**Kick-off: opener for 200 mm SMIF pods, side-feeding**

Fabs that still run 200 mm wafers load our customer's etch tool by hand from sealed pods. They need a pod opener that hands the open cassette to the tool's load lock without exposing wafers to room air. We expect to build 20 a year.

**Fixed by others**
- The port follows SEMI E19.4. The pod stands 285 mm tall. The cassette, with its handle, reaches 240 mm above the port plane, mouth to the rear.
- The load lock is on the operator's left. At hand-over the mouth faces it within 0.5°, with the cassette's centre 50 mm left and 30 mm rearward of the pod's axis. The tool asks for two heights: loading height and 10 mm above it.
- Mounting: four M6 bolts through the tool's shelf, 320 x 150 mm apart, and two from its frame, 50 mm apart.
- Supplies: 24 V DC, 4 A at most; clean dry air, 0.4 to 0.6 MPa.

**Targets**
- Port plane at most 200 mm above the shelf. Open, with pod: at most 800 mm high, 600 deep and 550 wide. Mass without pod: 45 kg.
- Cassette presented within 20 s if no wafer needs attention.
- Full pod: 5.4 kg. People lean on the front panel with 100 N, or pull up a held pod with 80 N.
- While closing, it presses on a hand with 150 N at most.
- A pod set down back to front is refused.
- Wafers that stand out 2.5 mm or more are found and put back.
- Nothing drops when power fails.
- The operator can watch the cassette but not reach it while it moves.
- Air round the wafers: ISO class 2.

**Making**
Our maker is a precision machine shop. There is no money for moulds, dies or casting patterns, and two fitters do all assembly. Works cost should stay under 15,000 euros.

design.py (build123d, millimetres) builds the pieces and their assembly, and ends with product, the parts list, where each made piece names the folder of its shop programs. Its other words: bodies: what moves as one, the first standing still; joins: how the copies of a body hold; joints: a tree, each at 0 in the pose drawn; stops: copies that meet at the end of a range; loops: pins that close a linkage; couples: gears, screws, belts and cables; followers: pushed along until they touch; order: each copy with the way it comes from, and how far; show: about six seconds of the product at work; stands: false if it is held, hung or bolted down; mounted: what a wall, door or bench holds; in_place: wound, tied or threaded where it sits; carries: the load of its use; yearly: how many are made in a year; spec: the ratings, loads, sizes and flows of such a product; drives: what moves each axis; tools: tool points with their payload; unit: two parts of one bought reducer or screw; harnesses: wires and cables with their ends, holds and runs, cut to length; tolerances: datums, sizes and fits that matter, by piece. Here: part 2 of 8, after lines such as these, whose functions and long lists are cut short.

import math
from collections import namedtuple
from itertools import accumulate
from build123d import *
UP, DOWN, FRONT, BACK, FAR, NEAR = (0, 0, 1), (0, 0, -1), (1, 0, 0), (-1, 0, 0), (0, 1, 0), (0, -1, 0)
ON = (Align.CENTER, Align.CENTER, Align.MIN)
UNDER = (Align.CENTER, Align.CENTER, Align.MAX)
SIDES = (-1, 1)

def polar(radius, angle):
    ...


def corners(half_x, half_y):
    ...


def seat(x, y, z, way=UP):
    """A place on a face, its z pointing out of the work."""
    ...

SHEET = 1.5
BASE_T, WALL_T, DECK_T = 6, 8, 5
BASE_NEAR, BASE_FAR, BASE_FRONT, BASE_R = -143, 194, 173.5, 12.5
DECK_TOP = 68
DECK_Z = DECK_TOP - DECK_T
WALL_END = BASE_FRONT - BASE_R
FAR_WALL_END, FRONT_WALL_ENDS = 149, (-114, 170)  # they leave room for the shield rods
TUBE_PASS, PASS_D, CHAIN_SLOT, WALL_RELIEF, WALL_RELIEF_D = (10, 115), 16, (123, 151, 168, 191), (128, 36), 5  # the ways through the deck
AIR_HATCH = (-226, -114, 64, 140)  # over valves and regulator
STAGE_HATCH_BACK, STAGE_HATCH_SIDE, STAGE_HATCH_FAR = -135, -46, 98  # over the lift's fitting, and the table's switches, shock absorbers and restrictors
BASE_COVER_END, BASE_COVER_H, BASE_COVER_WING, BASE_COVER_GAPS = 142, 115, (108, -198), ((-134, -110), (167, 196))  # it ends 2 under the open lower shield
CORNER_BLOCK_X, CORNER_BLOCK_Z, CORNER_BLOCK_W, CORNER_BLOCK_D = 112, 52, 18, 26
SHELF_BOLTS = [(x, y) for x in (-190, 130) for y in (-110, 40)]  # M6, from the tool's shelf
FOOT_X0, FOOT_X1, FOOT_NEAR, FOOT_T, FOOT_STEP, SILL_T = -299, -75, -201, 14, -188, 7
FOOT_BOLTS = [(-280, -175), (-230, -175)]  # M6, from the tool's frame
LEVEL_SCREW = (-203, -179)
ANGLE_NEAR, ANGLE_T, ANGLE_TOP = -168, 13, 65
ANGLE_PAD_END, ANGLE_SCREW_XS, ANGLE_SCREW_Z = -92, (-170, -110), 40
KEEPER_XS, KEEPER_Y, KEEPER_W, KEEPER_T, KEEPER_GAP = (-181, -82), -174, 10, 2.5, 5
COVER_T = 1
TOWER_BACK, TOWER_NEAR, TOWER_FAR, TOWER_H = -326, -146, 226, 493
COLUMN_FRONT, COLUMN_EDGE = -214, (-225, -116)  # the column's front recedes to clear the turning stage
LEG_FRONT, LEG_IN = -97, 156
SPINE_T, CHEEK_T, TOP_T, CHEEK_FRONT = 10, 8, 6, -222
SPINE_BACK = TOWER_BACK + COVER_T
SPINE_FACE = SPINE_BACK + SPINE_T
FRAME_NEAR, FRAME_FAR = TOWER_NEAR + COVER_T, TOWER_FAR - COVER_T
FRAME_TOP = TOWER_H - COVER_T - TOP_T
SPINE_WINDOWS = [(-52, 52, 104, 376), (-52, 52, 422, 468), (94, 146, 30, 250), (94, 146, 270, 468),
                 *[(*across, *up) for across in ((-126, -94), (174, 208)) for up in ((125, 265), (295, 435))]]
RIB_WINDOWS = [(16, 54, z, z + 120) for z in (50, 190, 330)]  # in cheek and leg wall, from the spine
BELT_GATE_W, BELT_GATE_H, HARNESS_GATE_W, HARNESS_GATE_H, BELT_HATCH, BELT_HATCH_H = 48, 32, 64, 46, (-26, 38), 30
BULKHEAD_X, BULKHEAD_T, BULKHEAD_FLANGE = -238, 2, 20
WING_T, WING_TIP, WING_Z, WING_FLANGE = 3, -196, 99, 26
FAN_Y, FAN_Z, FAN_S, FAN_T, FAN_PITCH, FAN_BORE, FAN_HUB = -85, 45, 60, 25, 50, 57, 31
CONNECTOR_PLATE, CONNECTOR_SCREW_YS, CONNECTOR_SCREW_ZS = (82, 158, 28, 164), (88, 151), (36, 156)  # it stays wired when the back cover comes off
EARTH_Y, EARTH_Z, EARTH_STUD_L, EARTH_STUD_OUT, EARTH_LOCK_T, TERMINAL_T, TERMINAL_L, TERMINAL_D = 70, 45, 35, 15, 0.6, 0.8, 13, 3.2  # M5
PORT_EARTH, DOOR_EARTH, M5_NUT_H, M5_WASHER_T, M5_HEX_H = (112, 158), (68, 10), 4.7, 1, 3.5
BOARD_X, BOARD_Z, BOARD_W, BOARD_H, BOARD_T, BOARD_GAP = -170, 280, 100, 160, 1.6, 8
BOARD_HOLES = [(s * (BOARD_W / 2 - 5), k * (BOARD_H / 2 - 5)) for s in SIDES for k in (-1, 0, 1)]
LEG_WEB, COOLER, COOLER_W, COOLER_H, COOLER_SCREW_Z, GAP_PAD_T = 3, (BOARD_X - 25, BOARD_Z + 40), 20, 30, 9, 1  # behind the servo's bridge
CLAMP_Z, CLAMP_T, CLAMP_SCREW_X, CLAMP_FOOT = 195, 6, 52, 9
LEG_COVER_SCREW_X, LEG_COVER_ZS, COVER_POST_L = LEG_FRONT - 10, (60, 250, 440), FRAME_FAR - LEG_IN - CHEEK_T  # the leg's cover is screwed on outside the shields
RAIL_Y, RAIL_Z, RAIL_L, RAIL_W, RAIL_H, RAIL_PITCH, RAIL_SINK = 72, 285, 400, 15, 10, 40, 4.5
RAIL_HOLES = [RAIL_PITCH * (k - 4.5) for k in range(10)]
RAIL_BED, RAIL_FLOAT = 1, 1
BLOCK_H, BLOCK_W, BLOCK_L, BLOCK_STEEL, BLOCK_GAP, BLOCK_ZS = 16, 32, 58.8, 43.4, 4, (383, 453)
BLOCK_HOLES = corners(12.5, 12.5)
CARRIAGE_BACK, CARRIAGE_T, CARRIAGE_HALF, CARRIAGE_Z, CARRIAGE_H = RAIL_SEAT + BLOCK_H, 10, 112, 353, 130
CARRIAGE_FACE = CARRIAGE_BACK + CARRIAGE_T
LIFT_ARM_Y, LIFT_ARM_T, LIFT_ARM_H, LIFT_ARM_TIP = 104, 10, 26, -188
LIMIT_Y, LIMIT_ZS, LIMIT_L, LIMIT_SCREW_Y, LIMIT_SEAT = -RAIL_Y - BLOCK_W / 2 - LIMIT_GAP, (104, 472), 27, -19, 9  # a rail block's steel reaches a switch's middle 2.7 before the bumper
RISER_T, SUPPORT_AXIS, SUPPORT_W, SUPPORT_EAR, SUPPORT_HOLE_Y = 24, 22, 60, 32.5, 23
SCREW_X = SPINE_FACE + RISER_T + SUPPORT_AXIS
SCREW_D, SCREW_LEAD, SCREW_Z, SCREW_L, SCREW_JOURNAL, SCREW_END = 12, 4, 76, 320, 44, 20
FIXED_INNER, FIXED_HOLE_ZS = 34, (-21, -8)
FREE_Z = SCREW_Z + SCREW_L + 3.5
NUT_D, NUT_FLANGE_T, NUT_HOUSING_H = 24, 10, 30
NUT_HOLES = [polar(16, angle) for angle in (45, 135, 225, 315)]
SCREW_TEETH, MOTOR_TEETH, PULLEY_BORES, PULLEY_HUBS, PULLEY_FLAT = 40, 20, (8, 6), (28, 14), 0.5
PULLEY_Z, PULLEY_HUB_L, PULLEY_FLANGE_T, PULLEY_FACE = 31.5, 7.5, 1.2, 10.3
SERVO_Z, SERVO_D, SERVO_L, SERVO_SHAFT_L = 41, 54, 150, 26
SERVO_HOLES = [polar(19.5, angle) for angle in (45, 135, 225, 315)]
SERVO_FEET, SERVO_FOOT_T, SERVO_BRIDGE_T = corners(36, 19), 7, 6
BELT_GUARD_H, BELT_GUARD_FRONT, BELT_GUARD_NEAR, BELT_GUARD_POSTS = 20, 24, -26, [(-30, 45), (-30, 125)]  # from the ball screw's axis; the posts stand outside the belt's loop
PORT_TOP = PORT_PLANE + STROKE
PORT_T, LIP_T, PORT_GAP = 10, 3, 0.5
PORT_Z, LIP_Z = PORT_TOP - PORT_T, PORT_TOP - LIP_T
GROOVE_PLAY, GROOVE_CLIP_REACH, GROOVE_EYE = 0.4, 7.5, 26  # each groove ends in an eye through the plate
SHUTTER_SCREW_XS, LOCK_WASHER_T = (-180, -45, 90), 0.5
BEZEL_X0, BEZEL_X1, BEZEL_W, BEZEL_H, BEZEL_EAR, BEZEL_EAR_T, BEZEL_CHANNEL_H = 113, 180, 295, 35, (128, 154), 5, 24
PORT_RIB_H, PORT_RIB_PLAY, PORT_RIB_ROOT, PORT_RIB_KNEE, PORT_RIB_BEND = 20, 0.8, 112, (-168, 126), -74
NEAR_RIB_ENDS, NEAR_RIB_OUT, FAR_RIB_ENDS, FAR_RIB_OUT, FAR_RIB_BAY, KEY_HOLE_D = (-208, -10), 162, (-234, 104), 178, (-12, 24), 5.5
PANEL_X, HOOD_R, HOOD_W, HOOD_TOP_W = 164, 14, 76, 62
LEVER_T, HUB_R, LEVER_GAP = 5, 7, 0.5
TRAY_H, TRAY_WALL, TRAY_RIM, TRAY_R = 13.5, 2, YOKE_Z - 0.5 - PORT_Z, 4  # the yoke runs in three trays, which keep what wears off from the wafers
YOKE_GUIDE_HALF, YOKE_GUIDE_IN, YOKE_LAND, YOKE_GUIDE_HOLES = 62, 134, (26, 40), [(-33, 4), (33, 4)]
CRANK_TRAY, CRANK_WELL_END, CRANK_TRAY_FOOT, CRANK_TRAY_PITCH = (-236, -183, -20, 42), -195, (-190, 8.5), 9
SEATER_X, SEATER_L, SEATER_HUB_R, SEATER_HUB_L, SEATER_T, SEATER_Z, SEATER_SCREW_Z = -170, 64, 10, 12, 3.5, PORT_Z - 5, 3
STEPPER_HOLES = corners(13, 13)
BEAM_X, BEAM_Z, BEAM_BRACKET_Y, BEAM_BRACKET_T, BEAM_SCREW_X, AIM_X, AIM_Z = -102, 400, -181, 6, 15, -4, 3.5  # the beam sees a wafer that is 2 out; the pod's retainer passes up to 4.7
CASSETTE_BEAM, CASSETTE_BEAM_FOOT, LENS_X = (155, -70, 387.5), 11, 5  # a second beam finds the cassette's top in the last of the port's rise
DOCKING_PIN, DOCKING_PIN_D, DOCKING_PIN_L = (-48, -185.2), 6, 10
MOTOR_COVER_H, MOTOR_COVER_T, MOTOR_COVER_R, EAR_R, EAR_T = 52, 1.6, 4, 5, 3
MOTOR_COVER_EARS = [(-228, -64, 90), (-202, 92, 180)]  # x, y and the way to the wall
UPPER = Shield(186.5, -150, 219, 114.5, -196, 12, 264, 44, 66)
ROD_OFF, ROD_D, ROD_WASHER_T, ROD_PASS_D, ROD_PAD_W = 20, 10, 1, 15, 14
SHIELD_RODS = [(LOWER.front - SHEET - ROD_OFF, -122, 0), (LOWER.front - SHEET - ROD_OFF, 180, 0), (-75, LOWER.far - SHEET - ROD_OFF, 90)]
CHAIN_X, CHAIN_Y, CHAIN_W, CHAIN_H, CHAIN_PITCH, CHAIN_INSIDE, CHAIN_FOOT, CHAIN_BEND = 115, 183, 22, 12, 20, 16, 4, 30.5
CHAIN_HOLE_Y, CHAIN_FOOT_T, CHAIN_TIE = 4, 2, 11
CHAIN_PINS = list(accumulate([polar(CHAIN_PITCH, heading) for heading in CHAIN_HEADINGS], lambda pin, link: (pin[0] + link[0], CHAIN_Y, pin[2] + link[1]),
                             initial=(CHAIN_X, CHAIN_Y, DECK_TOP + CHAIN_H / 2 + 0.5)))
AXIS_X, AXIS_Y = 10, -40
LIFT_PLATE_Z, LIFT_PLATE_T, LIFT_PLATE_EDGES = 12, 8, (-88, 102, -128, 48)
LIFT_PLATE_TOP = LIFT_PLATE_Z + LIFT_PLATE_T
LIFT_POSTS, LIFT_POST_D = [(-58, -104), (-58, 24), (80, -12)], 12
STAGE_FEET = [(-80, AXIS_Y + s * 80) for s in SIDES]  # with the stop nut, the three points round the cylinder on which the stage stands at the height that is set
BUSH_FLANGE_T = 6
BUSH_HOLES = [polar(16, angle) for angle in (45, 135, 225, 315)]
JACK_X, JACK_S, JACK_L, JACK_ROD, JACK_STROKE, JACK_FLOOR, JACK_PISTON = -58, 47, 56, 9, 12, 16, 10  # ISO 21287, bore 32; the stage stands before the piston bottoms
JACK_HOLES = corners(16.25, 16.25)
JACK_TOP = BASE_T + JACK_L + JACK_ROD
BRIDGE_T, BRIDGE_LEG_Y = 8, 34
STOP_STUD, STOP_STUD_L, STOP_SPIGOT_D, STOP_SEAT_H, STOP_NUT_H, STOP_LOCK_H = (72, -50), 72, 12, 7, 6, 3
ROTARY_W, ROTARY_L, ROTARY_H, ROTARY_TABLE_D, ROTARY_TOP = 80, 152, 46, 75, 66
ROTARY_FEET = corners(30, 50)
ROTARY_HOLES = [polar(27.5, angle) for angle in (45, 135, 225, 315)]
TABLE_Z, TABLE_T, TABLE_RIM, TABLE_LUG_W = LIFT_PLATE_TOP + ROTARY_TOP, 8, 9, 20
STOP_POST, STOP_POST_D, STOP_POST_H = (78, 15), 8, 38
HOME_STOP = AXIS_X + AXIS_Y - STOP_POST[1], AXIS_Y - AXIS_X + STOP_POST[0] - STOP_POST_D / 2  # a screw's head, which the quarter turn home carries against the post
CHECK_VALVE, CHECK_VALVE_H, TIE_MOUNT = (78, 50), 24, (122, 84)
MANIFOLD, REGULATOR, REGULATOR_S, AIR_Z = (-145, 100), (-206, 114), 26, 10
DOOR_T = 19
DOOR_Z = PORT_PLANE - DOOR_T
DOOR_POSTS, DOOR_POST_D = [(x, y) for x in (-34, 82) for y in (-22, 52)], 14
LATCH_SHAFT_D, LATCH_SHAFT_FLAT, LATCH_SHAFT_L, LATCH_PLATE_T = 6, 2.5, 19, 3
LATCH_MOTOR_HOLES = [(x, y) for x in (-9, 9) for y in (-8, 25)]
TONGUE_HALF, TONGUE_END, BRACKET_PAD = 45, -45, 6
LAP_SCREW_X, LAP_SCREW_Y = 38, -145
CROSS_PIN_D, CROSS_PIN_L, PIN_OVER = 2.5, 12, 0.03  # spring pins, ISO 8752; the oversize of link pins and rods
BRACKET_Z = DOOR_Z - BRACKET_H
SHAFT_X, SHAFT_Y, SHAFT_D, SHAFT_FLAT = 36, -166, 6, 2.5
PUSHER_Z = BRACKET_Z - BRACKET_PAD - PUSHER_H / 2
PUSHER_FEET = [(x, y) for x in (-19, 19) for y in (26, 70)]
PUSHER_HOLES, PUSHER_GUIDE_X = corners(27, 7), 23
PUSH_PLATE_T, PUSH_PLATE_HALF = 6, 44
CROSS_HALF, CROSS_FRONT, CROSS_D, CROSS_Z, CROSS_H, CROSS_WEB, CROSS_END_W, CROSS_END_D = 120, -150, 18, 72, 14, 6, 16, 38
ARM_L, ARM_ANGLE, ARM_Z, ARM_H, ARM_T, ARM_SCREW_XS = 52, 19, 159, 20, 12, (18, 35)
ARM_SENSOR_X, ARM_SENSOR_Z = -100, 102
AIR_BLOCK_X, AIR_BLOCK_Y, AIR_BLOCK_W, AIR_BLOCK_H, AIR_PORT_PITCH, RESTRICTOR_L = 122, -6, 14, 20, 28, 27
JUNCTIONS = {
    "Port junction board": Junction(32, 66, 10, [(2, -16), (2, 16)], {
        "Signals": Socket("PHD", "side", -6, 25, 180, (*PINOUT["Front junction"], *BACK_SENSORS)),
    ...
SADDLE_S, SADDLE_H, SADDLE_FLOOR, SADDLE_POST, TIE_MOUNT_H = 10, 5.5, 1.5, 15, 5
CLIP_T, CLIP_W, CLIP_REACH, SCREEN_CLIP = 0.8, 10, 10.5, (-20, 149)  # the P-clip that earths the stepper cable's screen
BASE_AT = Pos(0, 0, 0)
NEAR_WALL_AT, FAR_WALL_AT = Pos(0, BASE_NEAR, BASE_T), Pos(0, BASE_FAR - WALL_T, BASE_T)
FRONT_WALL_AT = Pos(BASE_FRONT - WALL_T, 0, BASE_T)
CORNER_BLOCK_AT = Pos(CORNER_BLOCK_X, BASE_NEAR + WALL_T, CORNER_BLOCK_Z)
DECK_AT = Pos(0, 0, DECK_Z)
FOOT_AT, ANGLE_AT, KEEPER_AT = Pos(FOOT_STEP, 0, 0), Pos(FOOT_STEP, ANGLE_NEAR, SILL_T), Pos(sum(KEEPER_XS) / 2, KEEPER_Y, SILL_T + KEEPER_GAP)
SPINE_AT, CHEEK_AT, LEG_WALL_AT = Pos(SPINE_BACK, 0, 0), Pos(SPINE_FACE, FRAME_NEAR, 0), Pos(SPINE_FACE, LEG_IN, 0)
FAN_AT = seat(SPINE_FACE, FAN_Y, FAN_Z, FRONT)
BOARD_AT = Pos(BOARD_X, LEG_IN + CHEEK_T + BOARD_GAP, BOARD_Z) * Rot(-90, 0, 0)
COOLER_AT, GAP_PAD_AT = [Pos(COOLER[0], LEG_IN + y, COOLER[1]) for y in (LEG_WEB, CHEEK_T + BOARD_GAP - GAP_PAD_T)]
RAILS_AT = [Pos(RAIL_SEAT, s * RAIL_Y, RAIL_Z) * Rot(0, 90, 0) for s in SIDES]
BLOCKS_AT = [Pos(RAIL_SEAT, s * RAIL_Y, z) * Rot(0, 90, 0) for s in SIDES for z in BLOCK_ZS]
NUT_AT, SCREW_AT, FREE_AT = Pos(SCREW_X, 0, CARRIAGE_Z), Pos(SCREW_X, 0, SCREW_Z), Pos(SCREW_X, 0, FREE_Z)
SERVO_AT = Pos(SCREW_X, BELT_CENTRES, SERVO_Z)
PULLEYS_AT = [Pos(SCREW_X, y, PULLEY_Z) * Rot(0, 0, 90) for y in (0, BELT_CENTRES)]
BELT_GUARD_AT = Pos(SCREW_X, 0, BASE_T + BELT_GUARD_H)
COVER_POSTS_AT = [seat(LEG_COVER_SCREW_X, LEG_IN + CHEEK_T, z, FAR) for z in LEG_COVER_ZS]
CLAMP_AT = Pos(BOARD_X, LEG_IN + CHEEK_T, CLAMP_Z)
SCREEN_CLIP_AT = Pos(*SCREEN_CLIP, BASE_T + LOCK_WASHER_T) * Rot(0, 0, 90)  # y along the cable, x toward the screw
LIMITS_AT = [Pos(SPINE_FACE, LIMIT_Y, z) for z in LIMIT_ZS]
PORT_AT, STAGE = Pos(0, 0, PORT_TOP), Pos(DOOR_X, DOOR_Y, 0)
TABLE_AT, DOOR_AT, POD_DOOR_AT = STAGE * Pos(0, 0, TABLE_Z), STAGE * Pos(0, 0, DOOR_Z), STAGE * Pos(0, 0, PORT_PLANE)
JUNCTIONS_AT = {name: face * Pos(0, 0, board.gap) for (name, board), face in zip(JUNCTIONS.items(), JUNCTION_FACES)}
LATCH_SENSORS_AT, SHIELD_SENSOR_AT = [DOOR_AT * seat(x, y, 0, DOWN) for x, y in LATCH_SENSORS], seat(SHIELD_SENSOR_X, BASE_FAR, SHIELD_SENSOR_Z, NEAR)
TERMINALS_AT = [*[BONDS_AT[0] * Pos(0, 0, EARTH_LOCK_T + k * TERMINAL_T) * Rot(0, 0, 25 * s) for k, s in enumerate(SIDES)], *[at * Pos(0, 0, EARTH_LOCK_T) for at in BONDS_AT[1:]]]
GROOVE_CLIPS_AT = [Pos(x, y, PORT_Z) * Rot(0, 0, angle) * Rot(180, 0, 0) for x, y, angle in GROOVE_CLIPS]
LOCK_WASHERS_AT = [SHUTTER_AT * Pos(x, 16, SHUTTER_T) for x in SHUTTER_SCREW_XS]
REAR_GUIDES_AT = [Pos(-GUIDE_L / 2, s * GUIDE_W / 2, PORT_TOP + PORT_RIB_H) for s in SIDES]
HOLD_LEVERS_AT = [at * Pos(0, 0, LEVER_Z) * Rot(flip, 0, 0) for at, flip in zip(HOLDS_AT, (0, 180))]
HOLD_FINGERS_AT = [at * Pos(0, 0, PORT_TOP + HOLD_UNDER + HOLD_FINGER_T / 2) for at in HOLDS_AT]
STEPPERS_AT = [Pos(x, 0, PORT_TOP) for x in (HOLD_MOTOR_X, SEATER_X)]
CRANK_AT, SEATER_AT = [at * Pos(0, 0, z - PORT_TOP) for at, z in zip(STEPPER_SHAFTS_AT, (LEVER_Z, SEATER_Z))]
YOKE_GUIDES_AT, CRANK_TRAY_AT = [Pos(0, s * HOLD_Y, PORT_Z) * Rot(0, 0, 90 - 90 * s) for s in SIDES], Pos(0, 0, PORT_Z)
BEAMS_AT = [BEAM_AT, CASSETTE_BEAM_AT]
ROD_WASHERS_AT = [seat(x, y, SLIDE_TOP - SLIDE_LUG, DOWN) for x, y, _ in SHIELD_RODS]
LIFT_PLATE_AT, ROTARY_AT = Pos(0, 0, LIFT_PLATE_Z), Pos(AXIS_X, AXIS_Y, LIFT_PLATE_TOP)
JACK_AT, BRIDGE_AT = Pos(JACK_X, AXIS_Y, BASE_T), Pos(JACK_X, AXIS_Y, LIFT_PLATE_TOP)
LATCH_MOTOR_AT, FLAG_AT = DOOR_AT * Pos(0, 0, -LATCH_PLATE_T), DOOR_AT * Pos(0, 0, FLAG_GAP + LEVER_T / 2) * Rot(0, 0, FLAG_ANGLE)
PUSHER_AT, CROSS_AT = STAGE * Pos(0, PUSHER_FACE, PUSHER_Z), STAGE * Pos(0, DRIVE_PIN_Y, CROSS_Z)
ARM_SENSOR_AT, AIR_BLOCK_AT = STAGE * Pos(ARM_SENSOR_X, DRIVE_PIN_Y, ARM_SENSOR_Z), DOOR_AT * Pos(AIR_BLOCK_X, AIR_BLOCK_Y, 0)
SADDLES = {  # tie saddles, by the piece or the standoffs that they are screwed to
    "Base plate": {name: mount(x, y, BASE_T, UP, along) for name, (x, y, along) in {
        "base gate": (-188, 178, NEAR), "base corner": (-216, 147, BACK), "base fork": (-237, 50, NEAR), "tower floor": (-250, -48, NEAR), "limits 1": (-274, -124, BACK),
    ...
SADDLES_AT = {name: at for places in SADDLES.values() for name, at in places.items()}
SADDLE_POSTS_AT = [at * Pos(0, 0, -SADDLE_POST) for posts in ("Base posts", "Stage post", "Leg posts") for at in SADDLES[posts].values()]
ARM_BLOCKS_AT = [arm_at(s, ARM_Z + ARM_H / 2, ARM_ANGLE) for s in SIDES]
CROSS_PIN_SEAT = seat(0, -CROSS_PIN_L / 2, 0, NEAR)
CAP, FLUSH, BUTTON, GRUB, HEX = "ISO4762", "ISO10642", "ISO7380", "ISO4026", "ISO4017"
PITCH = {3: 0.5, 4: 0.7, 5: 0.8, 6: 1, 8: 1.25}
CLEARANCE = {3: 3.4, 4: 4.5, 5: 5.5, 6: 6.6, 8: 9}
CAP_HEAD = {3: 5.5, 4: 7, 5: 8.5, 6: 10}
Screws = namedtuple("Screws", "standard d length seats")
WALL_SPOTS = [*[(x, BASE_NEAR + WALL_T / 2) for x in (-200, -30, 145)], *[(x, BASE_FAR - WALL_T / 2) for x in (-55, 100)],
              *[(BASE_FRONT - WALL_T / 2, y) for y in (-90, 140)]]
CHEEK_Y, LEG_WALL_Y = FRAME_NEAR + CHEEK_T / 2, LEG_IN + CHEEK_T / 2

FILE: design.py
TOWER_SPOTS = [*[(SPINE_BACK + SPINE_T / 2, y) for y in (-128, -35, 75, 180)], (-290, CHEEK_Y), (-240, CHEEK_Y), (-225, LEG_WALL_Y), (-115, LEG_WALL_Y)]
BASE_COVER_SCREW_YS, BASE_COVER_SCREW_Z, CROSS_SCREW_X, CROSS_SCREW_Z = (-105, 118), 38, 38, 8
CORNER_BLOCK_SPOT, SPINE_SCREW_ZS = (CORNER_BLOCK_X, BASE_NEAR + WALL_T + 20), (50, 190, 330, 465)
BULKHEAD_SCREW_X, BULKHEAD_SCREW_ZS, WING_SCREW_X = BULKHEAD_X - 12, (205, 335, 465), COLUMN_FRONT - 17
COVER_ZS, BACK_SCREW_YS = (110, 280, 450), (-131, -112, 192, 211)
TOP_COVER_SPOTS = [(-255, -95), (-305, 20), (-305, 205), (-170, 195)]
LIFT_ARM_SCREW_ZS, LIFT_ARM_SCREW_XS, NUT_HOUSING_HOLES = (392, 425, 458), (-228, -198), corners(20, 8)
BEZEL_SCREW_X, BEZEL_SCREW_Y, HOOD_SCREW_Y, GUIDE_SCREW_XS, GUIDE_SCREW_Y = 160, 137, 25, (3, 25), 5.5
PORT_RIB_SPOTS = [*[(x, s * y) for s in SIDES for x, y in ((-196, 119), (-88, 149), (-54, 156))],
                  (-200, -154), (-17, -155), (-227, 119), (-227, 146), (-166, 147), (46, 161), (96, 161)]
BEAM_BRACKET_SCREW_X = 20
SHIELD_SPOTS = [*[(UPPER.front - 10, y) for y in (-100, 30, 160)], *[(x, UPPER.far - 10) for x in (-80, 30, 140)]]
LATCH_PLATE_HOLES, BRACKET_HOLES = [(s * 21, y) for s in SIDES for y in (-37, 24)], [(s * 38, y) for s in SIDES for y in (-112, -58)]
AIR_BLOCK_SCREW_Y, CHECK_SCREW_Y, MANIFOLD_SCREW_Y, REGULATOR_SCREW_Y, AIR_FOOT_T = 24, 13, 26, 18, 11
M3_SUNK, DOOR_SUNK, BRACKET_SUNK = 3.5, 7, 6  # depths of counterbores
DOOR_WASHERS_AT = [DOOR_AT * Pos(x, y, DOOR_T - DOOR_SUNK) for x, y in DOOR_POSTS]
SCREWS = {
    "Wall screw": Screws(FLUSH, 3, 12, [seat(x, y, 0, DOWN) for x, y in WALL_SPOTS]),
    "Deck screw": Screws(FLUSH, 3, 12, [seat(x, y, DECK_TOP) for x, y in [*WALL_SPOTS, CORNER_BLOCK_SPOT]]),
    "Side screw": Screws(FLUSH, 6, 16, [seat(CORNER_BLOCK_X, BASE_NEAR, CORNER_BLOCK_Z, NEAR)]),
    "Base cover screw": Screws(BUTTON, 4, 8, [seat(BASE_FRONT + SHEET, y, BASE_COVER_SCREW_Z, FRONT) for y in BASE_COVER_SCREW_YS]),
    "Angle screw": Screws(CAP, 5, 20, [seat(x, BASE_NEAR + WALL_T, ANGLE_SCREW_Z, FAR) for x in ANGLE_SCREW_XS]),
    "Foot screw": Screws(FLUSH, 5, 20, [seat(x, ANGLE_NEAR + ANGLE_T / 2, 0, DOWN) for x in ANGLE_SCREW_XS]),
    "Keeper screw": Screws(BUTTON, 4, 12, [seat(x, KEEPER_Y, SILL_T + KEEPER_GAP + KEEPER_T) for x in KEEPER_XS]),
    "Levelling screw": Screws(GRUB, 6, FOOT_T, [seat(*LEVEL_SCREW, FOOT_T)]),
    "Tower foot screw": Screws(FLUSH, 4, 16, [seat(x, y, 0, DOWN) for x, y in TOWER_SPOTS]),
    "Top plate screw": Screws(FLUSH, 3, 12, [seat(x, y, FRAME_TOP + TOP_T) for x, y in TOWER_SPOTS]),
    "Spine screw": Screws(FLUSH, 3, 16, [seat(SPINE_BACK, y, z, BACK) for y in (CHEEK_Y, LEG_WALL_Y) for z in SPINE_SCREW_ZS]),
    "Bulkhead screw": Screws(FLUSH, 3, 12, [seat(BULKHEAD_SCREW_X, y, z, way) for y, way in ((FRAME_NEAR, NEAR), (LEG_IN + CHEEK_T, FAR)) for z in BULKHEAD_SCREW_ZS]),
    "Wing screw": Screws(BUTTON, 4, 10, [seat(WING_SCREW_X, TOWER_NEAR - WING_T, z, NEAR) for z in COVER_ZS]),
    "Back screw": Screws(BUTTON, 4, 8, [seat(TOWER_BACK, y, z, BACK) for y in BACK_SCREW_YS for z in COVER_ZS]),
    "Leg cover screw": Screws(BUTTON, 3, 6, [at * Pos(0, 0, COVER_POST_L + COVER_T) for at in COVER_POSTS_AT]),
    "Top cover screw": Screws(BUTTON, 3, 6, [seat(x, y, TOWER_H) for x, y in TOP_COVER_SPOTS]),
    "Fan screw": Screws(CAP, 4, 30, [FAN_AT * Pos(x, y, FAN_T) for x, y in corners(FAN_PITCH / 2, FAN_PITCH / 2)]),
    "Board screw": Screws(BUTTON, 3, 6, [BOARD_AT * Pos(x, y, BOARD_T) for x, y in BOARD_HOLES]),
    "Heat block screw": Screws(FLUSH, 3, 10, [COOLER_AT * seat(0, -LEG_WEB, s * COOLER_SCREW_Z, NEAR) for s in SIDES]),
    "Rail screw": Screws(CAP, 3, 12, [at * Pos(x, 0, RAIL_H - RAIL_SINK) for at in RAILS_AT for x in RAIL_HOLES]),
    "Carriage screw": Screws(CAP, 3, 10, [at * Pos(x, y, BLOCK_H + CARRIAGE_T - M3_SUNK) for at in BLOCKS_AT for x, y in BLOCK_HOLES]),
    "Carriage arm screw": Screws(CAP, 5, 20, [seat(CARRIAGE_BACK, s * LIFT_ARM_Y, z, BACK) for s in SIDES for z in LIFT_ARM_SCREW_ZS]),
    "Nut housing screw": Screws(CAP, 4, 20, [seat(CARRIAGE_BACK, y, CARRIAGE_Z + NUT_HOUSING_H / 2 + z, BACK) for y, z in NUT_HOUSING_HOLES]),
    "Ball nut screw": Screws(CAP, 4, 20, [NUT_AT * seat(x, y, -NUT_FLANGE_T, DOWN) for x, y in NUT_HOLES]),
    "Support screw": Screws(CAP, 6, 65, [seat(SPINE_FACE + RISER_T + SUPPORT_EAR, s * SUPPORT_HOLE_Y, z, FRONT) for z in (*[SCREW_Z + dz for dz in FIXED_HOLE_ZS], FREE_Z) for s in SIDES]),
    "Pulley set screw": Screws(GRUB, 3, 4, [at * seat(0, 0, -PULLEY_HUB_L / 2, way) * Pos(0, 0, bore / 2 - PULLEY_FLAT + 4)
                                            for at, bore in zip(PULLEYS_AT, PULLEY_BORES) for way in (FRONT, FAR)]),
    "Servo screw": Screws(FLUSH, 4, 12, [SERVO_AT * seat(x, y, -SERVO_BRIDGE_T, DOWN) for x, y in SERVO_HOLES]),
    "Servo bridge screw": Screws(CAP, 4, 12, [SERVO_AT * Pos(x, y, BASE_T + SERVO_FOOT_T - SERVO_Z) for x, y in SERVO_FEET]),
    "Belt guard screw": Screws(BUTTON, 3, 6, [BELT_GUARD_AT * Pos(x, y, COVER_T) for x, y in BELT_GUARD_POSTS]),
    "Cable clamp screw": Screws(CAP, 3, 16, [CLAMP_AT * seat(s * CLAMP_SCREW_X, CLAMP_FOOT, 0, FAR) for s in SIDES]),
    "Saddle screw": Screws(BUTTON, 3, 6, [at * Pos(0, 0, SADDLE_FLOOR) for at in SADDLES_AT.values()]),
    "Screen clip screw": Screws(BUTTON, 4, 8, [SCREEN_CLIP_AT * Pos(CLIP_REACH, 0, 2 * CLIP_T)]),
    "Connector plate screw": Screws(BUTTON, 4, 8, [seat(TOWER_BACK, y, z, BACK) for y in CONNECTOR_SCREW_YS for z in CONNECTOR_SCREW_ZS]),
    "Groove clip screw": Screws(BUTTON, 3, 6, [at * Pos(GROOVE_CLIP_REACH, 0, COVER_T) for at in GROOVE_CLIPS_AT]),
    "Limit switch screw": Screws(CAP, 3, 16, [at * seat(LIMIT_SEAT, LIMIT_SCREW_Y, 0, FRONT) for at in LIMITS_AT]),
    "Junction screw": Screws(BUTTON, 3, 5, [JUNCTIONS_AT[name] * Pos(*hole, BOARD_T) for name, board in JUNCTIONS.items() for hole in board.holes]),
    "Earth screw": Screws(BUTTON, 5, 10, [at * Pos(0, 0, TERMINAL_T) for at in TERMINALS_AT[2:]]),
    "Port plate screw": Screws(CAP, 5, 35, [seat(x, s * LIFT_ARM_Y, PORT_TOP + LIFT_ARM_H) for s in SIDES for x in LIFT_ARM_SCREW_XS]),
    "Shutter screw": Screws(BUTTON, 4, 10, [at * Pos(0, 0, LOCK_WASHER_T) for at in LOCK_WASHERS_AT]),
    "Bezel ear screw": Screws(CAP, 3, 8, [seat(BEZEL_EAR[0], s * BEZEL_EAR[1], PORT_TOP + BEZEL_EAR_T) for s in SIDES]),
    "Bezel screw": Screws(FLUSH, 3, 12, [seat(BEZEL_SCREW_X, s * BEZEL_SCREW_Y, LIP_Z, DOWN) for s in SIDES]),
    "Hood screw": Screws(CAP, 3, 20, [seat(PANEL_X, s * HOOD_SCREW_Y, PORT_TOP + BEZEL_CHANNEL_H, DOWN) for s in SIDES]),
    "Port rib screw": Screws(FLUSH, 4, 20, [seat(x, y, PORT_Z, DOWN) for x, y in PORT_RIB_SPOTS]),
    "Rear guide screw": Screws(FLUSH, 4, 40, [at * seat(x, s * GUIDE_SCREW_Y, -PORT_RIB_H - PORT_T, DOWN) for s, at in zip(SIDES, REAR_GUIDES_AT) for x in GUIDE_SCREW_XS]),
    "Stepper screw": Screws(CAP, 3, 10, [at * seat(x, y, M3_SUNK - PORT_T, DOWN) for at in STEPPERS_AT for x, y in STEPPER_HOLES]),
    "Yoke guide screw": Screws(CAP, 3, 16, [at * seat(x, y, M3_SUNK - TRAY_H, DOWN) for at in YOKE_GUIDES_AT for x, y in YOKE_GUIDE_HOLES]),
    "Crank tray screw": Screws(FLUSH, 3, 20, [CRANK_TRAY_AT * Pos(*CRANK_TRAY_FOOT) * seat(0, s * CRANK_TRAY_PITCH / 2, -TRAY_H, DOWN) for s in SIDES]),
    "Hold-down set screw": Screws(GRUB, 3, 4, [at * seat(-SHAFT_FLAT - 4, 0, 0, BACK) for at in (*HOLD_FINGERS_AT, *HOLD_LEVERS_AT)]),
    "Stepper set screw": Screws(GRUB, 3, 4, [CRANK_AT * seat(-6, 0, 0, BACK)]),
    "Seater set screw": Screws(GRUB, 3, 8, [SEATER_AT * seat(-SEATER_HUB_R, 0, SEATER_SCREW_Z, BACK)]),
    "Beam bracket screw": Screws(FLUSH, 3, 16, [at * Pos(s * BEAM_BRACKET_SCREW_X, y, PORT_TOP - at.position.Z)
                                                for at, y in zip(BEAMS_AT, (-BEAM_BRACKET_T / 2, CASSETTE_BEAM_FOOT)) for s in SIDES]),
    "Beam sensor screw": Screws(CAP, 3, 10, [at * seat(s * BEAM_SCREW_X, -BEAM_BRACKET_T, 0, NEAR) for at in BEAMS_AT for s in SIDES]),
    "Aiming screw": Screws(GRUB, 3, BEAM_BRACKET_T, [at * seat(AIM_X, -BEAM_BRACKET_T, s * AIM_Z, NEAR) for at in BEAMS_AT for s in SIDES]),
    "Docking pin screw": Screws(FLUSH, 3, 8, [seat(*DOCKING_PIN, PORT_TOP)]),
    "Motor cover screw": Screws(BUTTON, 3, 10, [seat(x, y, PORT_TOP + EAR_T) for x, y, _ in MOTOR_COVER_EARS]),
    "Shield screw": Screws(FLUSH, 3, 6, [seat(x, y, PORT_TOP) for x, y in SHIELD_SPOTS]),
    "Shield rod screw": Screws(FLUSH, 5, 16, [seat(x, y, PORT_TOP) for x, y, _ in SHIELD_RODS]),
    "Rod washer screw": Screws(BUTTON, 4, 8, [at * Pos(0, 0, ROD_WASHER_T) for at in ROD_WASHERS_AT]),
    "Stop post screw": Screws(FLUSH, 5, 16, [seat(*STOP_POST, DECK_Z, DOWN)]),
    "Chain screw": Screws(BUTTON, 3, 5, [seat(CHAIN_PINS[k][0], CHAIN_Y + s * CHAIN_HOLE_Y, z, way)
                                         for k, z, way in ((0, DECK_TOP + CHAIN_FOOT_T, UP), (-1, LIP_Z - CHAIN_FOOT_T, DOWN)) for s in SIDES]),
    "Lift post screw": Screws(FLUSH, 5, 16, [seat(x, y, 0, DOWN) for x, y in LIFT_POSTS]),
    "Post top screw": Screws(BUTTON, 5, 16, [seat(x, y, DECK_TOP) for x, y in LIFT_POSTS]),
    "Home stop screw": Screws(HEX, 5, 20, [seat(*HOME_STOP, TABLE_Z + TABLE_T / 2, FAR) * Pos(0, 0, -M5_HEX_H)]),
    "Stage foot screw": Screws(GRUB, 6, 16, [seat(x, y, BASE_T + 16) for x, y in STAGE_FEET]),
    "Lift bush screw": Screws(CAP, 4, 12, [seat(x + dx, y + dy, LIFT_PLATE_TOP + BUSH_FLANGE_T) for x, y in LIFT_POSTS for dx, dy in BUSH_HOLES]),
    "Lift cylinder screw": Screws(FLUSH, 6, 16, [JACK_AT * seat(x, y, -BASE_T, DOWN) for x, y in JACK_HOLES]),
    "Lift rod screw": Screws(FLUSH, 8, 20, [seat(JACK_X, AXIS_Y, JACK_TOP + BRIDGE_T)]),
    "Lift bridge screw": Screws(FLUSH, 5, 16, [BRIDGE_AT * seat(0, s * BRIDGE_LEG_Y, -LIFT_PLATE_T, DOWN) for s in SIDES]),
    "Rotary actuator screw": Screws(FLUSH, 6, 16, [ROTARY_AT * seat(x, y, -LIFT_PLATE_T, DOWN) for x, y in ROTARY_FEET]),
    "Table screw": Screws(FLUSH, 6, 16, [ROTARY_AT * Pos(x, y, ROTARY_TOP + TABLE_T) for x, y in ROTARY_HOLES]),
    "Door post screw": Screws(FLUSH, 5, 16, [TABLE_AT * seat(x, y, 0, DOWN) for x, y in DOOR_POSTS]),
    "Port door screw": Screws(CAP, 5, 25, [at * Pos(0, 0, M5_WASHER_T) for at in DOOR_WASHERS_AT]),
    "Flag set screw": Screws(GRUB, 3, 4, [FLAG_AT * seat(-LATCH_SHAFT_FLAT - 4, 0, 0, BACK)]),
    "Latch motor screw": Screws(FLUSH, 3, 6, [DOOR_AT * Pos(x, y, 0) for x, y in LATCH_MOTOR_HOLES]),
    "Latch plate screw": Screws(CAP, 3, 10, [LATCH_MOTOR_AT * seat(x, y, 0, DOWN) for x, y in LATCH_PLATE_HOLES]),
    "Arm bracket screw": Screws(CAP, 5, 35, [STAGE * seat(x, y, BRACKET_Z - BRACKET_PAD, DOWN) for x, y in BRACKET_HOLES]),
    "Arm beam screw": Screws(FLUSH, 4, 20, [DOOR_AT * Pos(s * LAP_SCREW_X, LAP_SCREW_Y, 0) for s in SIDES]),
    "Arm cylinder screw": Screws(CAP, 5, 30, [PUSHER_AT * Pos(x, y, DOOR_Z - BRACKET_SUNK - PUSHER_Z) for x, y in PUSHER_FEET]),
    "Push plate screw": Screws(CAP, 5, 12, [PUSHER_AT * seat(x, -PUSH_PLATE_T, z, NEAR) for x, z in PUSHER_HOLES]),
    "Crosshead screw": Screws(CAP, 4, 16, [STAGE * seat(s * CROSS_SCREW_X, CROSS_FRONT, CROSS_Z + CROSS_SCREW_Z, NEAR) for s in SIDES]),
    "Arm slide screw": Screws(CAP, 3, 8, [at * seat(x, -3, 0, NEAR) for at in ARM_BLOCKS_AT for x in ARM_SCREW_XS]),
    "Sensor holder screw": Screws(CAP, 3, 25, [ARM_SENSOR_AT * Pos(0, 0, DOOR_Z - ARM_SENSOR_Z - 5)]),
    "Air block screw": Screws(CAP, 3, 25, [AIR_BLOCK_AT * seat(0, s * AIR_BLOCK_SCREW_Y, -AIR_BLOCK_H, DOWN) for s in SIDES]),
    "Check valve screw": Screws(CAP, 3, 30, [seat(CHECK_VALVE[0], CHECK_VALVE[1] + s * CHECK_SCREW_Y, DECK_TOP + CHECK_VALVE_H) for s in SIDES]),
    "Air unit screw": Screws(CAP, 3, 16, [seat(x, y + s * reach, BASE_T + AIR_FOOT_T)
                                          for (x, y), reach in ((MANIFOLD, MANIFOLD_SCREW_Y), (REGULATOR, REGULATOR_SCREW_Y)) for s in SIDES]),
}

# ---- Dowels, ISO 2338 m6 in holes of H7. A seat lies in the joint and points the way that the dowel comes from.
DOWEL_D, DOWEL_SEAT, M6_OVER, REAM_STOCK = 4, 7, 0.01, 0.15
Dowels = namedtuple("Dowels", "length through seats")
NEAR_WALL_Y, FAR_WALL_Y = BASE_NEAR + WALL_T / 2, BASE_FAR - WALL_T / 2
WALL_DOWELS, DECK_DOWELS = [(-150, NEAR_WALL_Y), (125, NEAR_WALL_Y), (-35, FAR_WALL_Y), (120, FAR_WALL_Y)], [(-150, NEAR_WALL_Y), (80, FAR_WALL_Y)]
TOWER_DOWELS = [*[(SPINE_BACK + SPINE_T / 2, y) for y in (-48, 205)], (-304, LEG_WALL_Y), (-132, LEG_WALL_Y)]
LIFT_ARM_DOWEL_ZS, LIFT_ARM_DOWEL_X, BRACKET_DOWELS = (408, 442), -206, [(s * 39, -103) for s in SIDES]
ROTARY_DOWEL_Y, TABLE_DOWEL_X = 62, 30
DOWELS = {
    "Wall dowel": Dowels(12, "Base plate", [seat(x, y, BASE_T, DOWN) for x, y in WALL_DOWELS]),
    "Tower dowel": Dowels(12, "Base plate", [seat(x, y, BASE_T, DOWN) for x, y in TOWER_DOWELS]),
    "Deck dowel": Dowels(12, "Deck", [seat(x, y, DECK_Z) for x, y in DECK_DOWELS]),
    "Carriage dowel": Dowels(12, "Carriage plate", [seat(CARRIAGE_FACE, s * LIFT_ARM_Y, z, BACK) for s in SIDES for z in LIFT_ARM_DOWEL_ZS]),
    "Port plate dowel": Dowels(32, "Carriage arm", [seat(LIFT_ARM_DOWEL_X, s * LIFT_ARM_Y, PORT_TOP) for s in SIDES]),
    "Arm bracket dowel": Dowels(32, "Arm bracket", [DOOR_AT * seat(x, y, 0, DOWN) for x, y in BRACKET_DOWELS]),
    "Actuator dowel": Dowels(12, "Lift plate", [ROTARY_AT * seat(0, s * ROTARY_DOWEL_Y, 0, DOWN) for s in SIDES]),
    "Table dowel": Dowels(12, "Table plate", [ROTARY_AT * seat(s * TABLE_DOWEL_X, 0, ROTARY_TOP) for s in SIDES]),
}


# ---- Features that many pieces share; those that return nothing work in the builder that is open
def span(u0, u1, v0, v1, radius=0, mode=Mode.ADD):
    """A rectangle, by its edges."""
    with Locations(((u0 + u1) / 2, (v0 + v1) / 2)):
        if radius:
            RectangleRounded(abs(u1 - u0), abs(v1 - v0), radius, mode=mode)
        else:
            Rectangle(abs(u1 - u0), abs(v1 - v0), mode=mode)


def block(x0, x1, y0, y1, z0, z1, mode=Mode.ADD):
    """A box, by its faces."""
    with Locations(((x0 + x1) / 2, (y0 + y1) / 2, (z0 + z1) / 2)):
        Box(abs(x1 - x0), abs(y1 - y0), abs(z1 - z0), mode=mode)

def barrel(d, z0, z1, mode=Mode.ADD):
    """A diameter, between two heights."""
    with Locations((0, 0, (z0 + z1) / 2)):
        Cylinder(d / 2, abs(z1 - z0), mode=mode)


def outline(points):
    """The face within points (x, y) or (x, y, corner radius), which run anticlockwise."""
    with BuildSketch() as shape:
        Polygon(*[p[:2] for p in points], align=None)
        for x, y, radius in (p for p in points if len(p) == 3):
            fillet(shape.vertices().sort_by_distance((x, y, 0))[0], radius)
    return shape.sketch


def folded(path, t):
    """The section of a sheet of thickness t that lies left of path. A third figure is a bend's outer radius; else the inner one is t."""
    ways = [(Vector(*b[:2]) - Vector(*a[:2])).normalized() for a, b in zip(path, path[1:])]
    right, left = [], []
    for point, a, b in zip(path, [ways[0], *ways], [*ways, ways[-1]]):
        other = Vector(*point[:2]) + Vector(-a.Y - b.Y, a.X + b.X) * (t / (1 + a.dot(b)))
        outer, turn = point[2] if len(point) == 3 else 2 * t, a.cross(b).Z
        radii = [(), ()] if abs(turn) < 1e-9 else [(outer,), (outer - t,)][::1 if turn > 0 else -1]
        right.append((*point[:2], *radii[0]))
        left.append((other.X, other.Y, *radii[1]))
    return outline(right + left[::-1])


def link_outline(a, radius_a, b, radius_b):
    """Two eyes and their common tangents."""
    heading = math.degrees(math.atan2(b[1] - a[1], b[0] - a[0]))
    lean = math.degrees(math.acos((radius_a - radius_b) / math.dist(a, b)))
    touch = [Vector(*eye) + Vector(*polar(radius, heading + s * lean)) for eye, radius, s in ((a, radius_a, -1), (b, radius_b, -1), (b, radius_b, 1), (a, radius_a, 1))]
    with BuildSketch() as shape:
        with BuildLine():
            Line(touch[0], touch[1])
            ThreePointArc(touch[1], Vector(*b) + Vector(*polar(radius_b, heading)), touch[2])
            Line(touch[2], touch[3])
            ThreePointArc(touch[3], Vector(*a) - Vector(*polar(radius_a, heading)), touch[0])
        make_face()
    return shape.sketch


def hexagon(across_flats, z0, z1):
    with BuildPart() as prism:
        with BuildSketch(Plane.XY.offset(z0)):
            RegularPolygon(across_flats / 2, 6, major_radius=False)
        extrude(amount=z1 - z0)
    return prism.part


def blind_hole(d, depth, drill, floor):
    """A hole of that depth, its drill run on to the floor, and the drill's point."""
    core = drill / 2
    with BuildPart() as hole:
        with BuildSketch(Plane.XZ):
            Polygon((0, 0), (0, -floor - 0.6 * core), (core, -floor), (core, -depth), (d / 2, -depth), (d / 2, 0), align=None)
        revolve(axis=Axis.Z)
    return hole.part


def blind_thread(d, depth):
    return blind_hole(d, depth, round(d - PITCH[d] + 0.01, 1), depth + 2 * PITCH[d])


def seats(at, *names):
    """The seats of these sets of screws or dowels, as the piece that stands there sees them."""
    return [at.inverse() * place for name in names for place in {**SCREWS, **DOWELS}[name].seats]


def dowel_holes(at, *names, through=False):
    """Reamed holes: blind where these dowels end, or through a plate."""
    for name in names:
        with Locations(*seats(at, name)):
            if through:
                barrel(DOWEL_D, -2 * DOWEL_SEAT, DOWELS[name].length, Mode.SUBTRACT)
            else:
                add(blind_hole(DOWEL_D, DOWEL_SEAT + 1.5, DOWEL_D - REAM_STOCK, DOWEL_SEAT + 2), mode=Mode.SUBTRACT)


def clearance_holes(at, *names, sunk=0):
    """Holes that these screws pass: countersunk for flush heads, counterbored where the seat is sunk."""
    for name in names:
        standard, d, length, _ = SCREWS[name]
        with Locations(*seats(at, name)):
            Cylinder(CLEARANCE[d] / 2, length, align=UNDER, mode=Mode.SUBTRACT)
            if standard == FLUSH:
                Cone(d / 2, 1.12 * d, 0.62 * d, align=UNDER, mode=Mode.SUBTRACT)
            if sunk:
                Cylinder(CAP_HEAD[d] / 2 + 0.5, sunk, align=ON, mode=Mode.SUBTRACT)


def tapped_holes(at, *names, through=False):
    """Holes that these screws go into: blind, two pitches past the tip, or through a plate."""
    for name in names:
        _, d, length, _ = SCREWS[name]
        with Locations(*seats(at, name)):
            if through:
                Cylinder(d / 2, length + 6, align=UNDER, mode=Mode.SUBTRACT)
            else:
                add(blind_thread(d, length + 2 * PITCH[d]), mode=Mode.SUBTRACT)


def saddle_holes(at, piece, blind=False):
    """M3 holes for the tie saddles on this piece."""
    with Locations(*[at.inverse() * place for place in SADDLES[piece].values()]):
        if blind:
            add(blind_thread(3, 5.5), mode=Mode.SUBTRACT)
        else:
            Cylinder(1.5, PORT_T, align=UNDER, mode=Mode.SUBTRACT)


def hub_bore(d, radius=HUB_R):
    """A lever's bore, with the M3 thread of its set screw behind."""
    Hole(d / 2)
    with Locations(seat(0, 0, 0, BACK)):
        Cylinder(1.5, radius + 1, align=ON, mode=Mode.SUBTRACT)


def pinned_bore():
    """A bore for an arm shaft, with the hole of its cross pin."""
    Hole(SHAFT_D / 2)
    with Locations(CROSS_PIN_SEAT):
        Hole(CROSS_PIN_D / 2)


def rims(part):
    """The outer edges of a turned piece's two ends."""
    return [edge for k in (0, -1) for edge in part.faces().filter_by(Axis.Z).sort_by(Axis.Z)[k].outer_wire().edges()]


# ---- Base
def make_base_plate():
    with BuildPart() as plate:
        with BuildSketch():
            add(outline([(TOWER_BACK, TOWER_NEAR, 2), (COLUMN_FRONT, TOWER_NEAR), (COLUMN_FRONT + 6, BASE_NEAR, 6), (BASE_FRONT, BASE_NEAR, BASE_R),
                         (BASE_FRONT, BASE_FAR, BASE_R), (LEG_FRONT, BASE_FAR, 6), (LEG_FRONT, TOWER_FAR, 2), (TOWER_BACK, TOWER_FAR, 2)]))
            with Locations(*[rod[:2] for rod in SHIELD_RODS]):
                Circle(ROD_PASS_D / 2, mode=Mode.SUBTRACT)  # the shield rods' heads sink into these
        extrude(amount=BASE_T)
        clearance_holes(BASE_AT, "Wall screw", "Tower foot screw", "Lift post screw", "Lift cylinder screw")
        tapped_holes(BASE_AT, "Servo bridge screw", "Air unit screw", "Screen clip screw", through=True)
        saddle_holes(BASE_AT, "Base plate")
        with Locations(*[Pos(SCREW_X + x, y) for x, y in BELT_GUARD_POSTS], *SADDLE_POSTS_AT[:2]):
            Hole(1.5)  # M3
        with Locations(*SHELF_BOLTS):
            Hole(3)  # M6
        dowel_holes(BASE_AT, "Wall dowel", "Tower dowel", through=True)
    return plate.part


def make_near_wall():
    with BuildPart() as wall:
        block(COLUMN_FRONT + 1, WALL_END, 0, WALL_T, 0, DECK_Z - BASE_T)
        tapped_holes(NEAR_WALL_AT, "Wall screw", "Deck screw")
        clearance_holes(NEAR_WALL_AT, "Side screw", "Angle screw")
        dowel_holes(NEAR_WALL_AT, "Wall dowel", "Deck dowel")
    return wall.part


def make_far_wall():
    with BuildPart() as wall:
        block(LEG_FRONT + 1, FAR_WALL_END, 0, WALL_T, 0, DECK_Z - BASE_T)
        with BuildSketch(Plane.XZ):  # room for the cables that come down from the drag chain
            span(WALL_RELIEF[0], BASE_FRONT, WALL_RELIEF[1] - BASE_T, DECK_TOP + 6, radius=8)
        extrude(amount=-WALL_RELIEF_D, mode=Mode.SUBTRACT)
        tapped_holes(FAR_WALL_AT, "Wall screw", "Deck screw")
        dowel_holes(FAR_WALL_AT, "Wall dowel", "Deck dowel")
        with Locations(FAR_WALL_AT.inverse() * SHIELD_SENSOR_AT):
            Hole(2.5)  # M5 x 0.5
    return wall.part


def make_front_wall():
    with BuildPart() as wall:
        block(0, WALL_T, *FRONT_WALL_ENDS, 0, DECK_Z - BASE_T)
        tapped_holes(FRONT_WALL_AT, "Wall screw", "Deck screw")
        tapped_holes(FRONT_WALL_AT, "Base cover screw", through=True)
    return wall.part


def make_corner_block():
    half = DECK_Z - CORNER_BLOCK_Z
    with BuildPart() as piece:
        block(-CORNER_BLOCK_W / 2, CORNER_BLOCK_W / 2, 0, CORNER_BLOCK_D, -half, half)
        tapped_holes(CORNER_BLOCK_AT, "Side screw", "Deck screw")
    return piece.part


def make_deck():
    back, edge = BULKHEAD_X + 0.5, COLUMN_EDGE[1] + 2
    x0, x1, y0 = AXIS_X - ROTARY_W / 2 - 3, AXIS_X + ROTARY_W / 2 + 3, AXIS_Y - ROTARY_L / 2 - 3
    hatch = [(x0, y0), (x1, y0), (x1, STAGE_HATCH_FAR), (STAGE_HATCH_SIDE, STAGE_HATCH_FAR), (STAGE_HATCH_SIDE, AXIS_Y + 44),
             (STAGE_HATCH_BACK, AXIS_Y + 44), (STAGE_HATCH_BACK, AXIS_Y - 44), (x0, AXIS_Y - 44)]
    with BuildPart() as deck:
        with BuildSketch():
            add(outline([(back, edge), (COLUMN_EDGE[0] + 1, edge, 4), (COLUMN_FRONT + 1, BASE_NEAR), (BASE_FRONT, BASE_NEAR, BASE_R),
                         (BASE_FRONT, BASE_FAR, BASE_R), (LEG_FRONT + 1.5, BASE_FAR), (LEG_FRONT + 1.5, LEG_IN - 1.5, 4), (back, LEG_IN - 1.5)]))
            add(outline([(x, y, 5) for x, y in hatch]), mode=Mode.SUBTRACT)  # the stage rises through it, and is set through it
            with Locations(*[rod[:2] for rod in SHIELD_RODS]):
                Circle(ROD_PASS_D / 2, mode=Mode.SUBTRACT)
            with Locations(STOP_STUD):
                Circle(STOP_SPIGOT_D / 2, mode=Mode.SUBTRACT)
            with Locations(TUBE_PASS):
                Circle(PASS_D / 2, mode=Mode.SUBTRACT)
            span(*CHAIN_SLOT, radius=3.5, mode=Mode.SUBTRACT)  # the chain's cables and their plugs pass it
            span(*AIR_HATCH, radius=8, mode=Mode.SUBTRACT)  # valves and regulator are set and changed here, and the fan draws air down
            with Locations(*STAGE_FEET):  # for the key of the stage's feet
                Circle(KEY_HOLE_D / 2, mode=Mode.SUBTRACT)
            with Locations(*LIFT_POSTS):  # wide, so that the posts are clamped where they stand
                Circle(CLEARANCE[6] / 2, mode=Mode.SUBTRACT)
            with Locations(CHECK_VALVE):  # its ports face down
                RectangleRounded(19, 17, 3.5, mode=Mode.SUBTRACT)
        extrude(amount=DECK_T)
        clearance_holes(DECK_AT, "Deck screw", "Stop post screw")
        tapped_holes(DECK_AT, "Chain screw", "Check valve screw", through=True)
        dowel_holes(DECK_AT, "Deck dowel", through=True)
    return deck.part


def make_base_cover():
    near, far, front, radius = BASE_NEAR - SHEET, BASE_FAR + SHEET, BASE_FRONT + SHEET, BASE_R + SHEET
    with BuildPart() as cover:
        extrude(folded([BASE_COVER_WING, (BASE_COVER_WING[0], near), (front, near, radius), (front, far, radius), (BASE_COVER_END, far)], SHEET), BASE_COVER_H)
        for gap in BASE_COVER_GAPS:  # the front slides come down here; they land on the deck, not on this edge
            block(BASE_COVER_END - 1, front + 1, *gap, DECK_TOP - 0.5, BASE_COVER_H + 1, Mode.SUBTRACT)
        clearance_holes(BASE_AT, "Base cover screw")
    return cover.part


def make_foot_plate():
    back, left, pad, right = (x - FOOT_STEP for x in (TOWER_BACK, FOOT_X0, ANGLE_PAD_END, FOOT_X1))
    with BuildPart() as foot:
        extrude(outline([(back, TOWER_NEAR, 1), (left, FOOT_NEAR, 3), (right, FOOT_NEAR, 6), (right, ANGLE_NEAR + ANGLE_T), (pad, TOWER_NEAR)]), FOOT_T)
        block(0, right, FOOT_NEAR, TOWER_NEAR, SILL_T, FOOT_T, Mode.SUBTRACT)  # the tool's sill lies in this step
        with Locations(*[seat(x - FOOT_STEP, y, 0, DOWN) for x, y in FOOT_BOLTS]):
            add(blind_thread(6, 9), mode=Mode.SUBTRACT)
        clearance_holes(FOOT_AT, "Foot screw")
        tapped_holes(FOOT_AT, "Keeper screw", "Levelling screw", through=True)
    return foot.part


def make_foot_angle():
    pad, right, wall = ANGLE_PAD_END - FOOT_STEP, FOOT_X1 - FOOT_STEP, BASE_NEAR - ANGLE_NEAR
    with BuildPart() as angle:  # it stands against the foot's step
        extrude(outline([(0, 0), (right, 0), (right, ANGLE_T), (pad, ANGLE_T, 11), (pad, wall), (0, wall)]), ANGLE_TOP - SILL_T)
        tapped_holes(ANGLE_AT, "Foot screw", "Angle screw")
    return angle.part


def make_keeper_strip():
    with BuildPart() as strip:  # the tongue of the tool's sill slides under it
        with BuildSketch():
            RectangleRounded(KEEPER_XS[1] - KEEPER_XS[0] + KEEPER_W, KEEPER_W, 2)
        extrude(amount=KEEPER_T)
        clearance_holes(KEEPER_AT, "Keeper screw")
    return strip.part


# ---- Tower
def make_spine():
    with BuildPart() as spine:
        with BuildSketch(Plane.YZ):
            span(FRAME_NEAR, FRAME_FAR, BASE_T, FRAME_TOP)
            for window in SPINE_WINDOWS:
                span(*window, radius=10, mode=Mode.SUBTRACT)
            span(*BELT_HATCH, -BELT_HATCH_H, BELT_HATCH_H, radius=10, mode=Mode.SUBTRACT)  # the belt is laid on the screw's pulley through this
            with Locations((FAN_Y, FAN_Z)):
                Circle(FAN_BORE / 2, mode=Mode.SUBTRACT)
            with Locations((EARTH_Y, EARTH_Z)):
                Circle(2.5, mode=Mode.SUBTRACT)  # M5
        extrude(amount=SPINE_T)
        with BuildSketch(Plane.YZ.offset(SPINE_T)):  # the far rail lies against its bed's inner edge; the near one is aligned to it
            for s, play in zip(SIDES, (RAIL_FLOAT, 0)):
                span(s * (RAIL_Y - RAIL_W / 2 - play), s * (RAIL_Y + RAIL_W / 2 + RAIL_FLOAT), RAIL_Z - RAIL_L / 2 - 6, TOWER_H + 6, radius=5.5)
        extrude(amount=-RAIL_BED, mode=Mode.SUBTRACT)
        dowel_holes(SPINE_AT, "Tower dowel")
        clearance_holes(SPINE_AT, "Spine screw")
        tapped_holes(SPINE_AT, "Tower foot screw", "Top plate screw")
        tapped_holes(SPINE_AT, "Rail screw", "Support screw", "Back screw", "Fan screw", "Limit switch screw", "Connector plate screw", through=True)
    return spine.part


def make_cheek():
    with BuildPart() as cheek:
        with BuildSketch(Plane.XZ):
            span(0, CHEEK_FRONT - SPINE_FACE, BASE_T, FRAME_TOP)
            for window in RIB_WINDOWS:
                span(*window, radius=10, mode=Mode.SUBTRACT)
        extrude(amount=-CHEEK_T)
        clearance_holes(CHEEK_AT, "Bulkhead screw")
        tapped_holes(CHEEK_AT, "Tower foot screw", "Top plate screw", "Spine screw")
        tapped_holes(CHEEK_AT, "Wing screw", through=True)
        saddle_holes(CHEEK_AT, "Cheek")
    return cheek.part
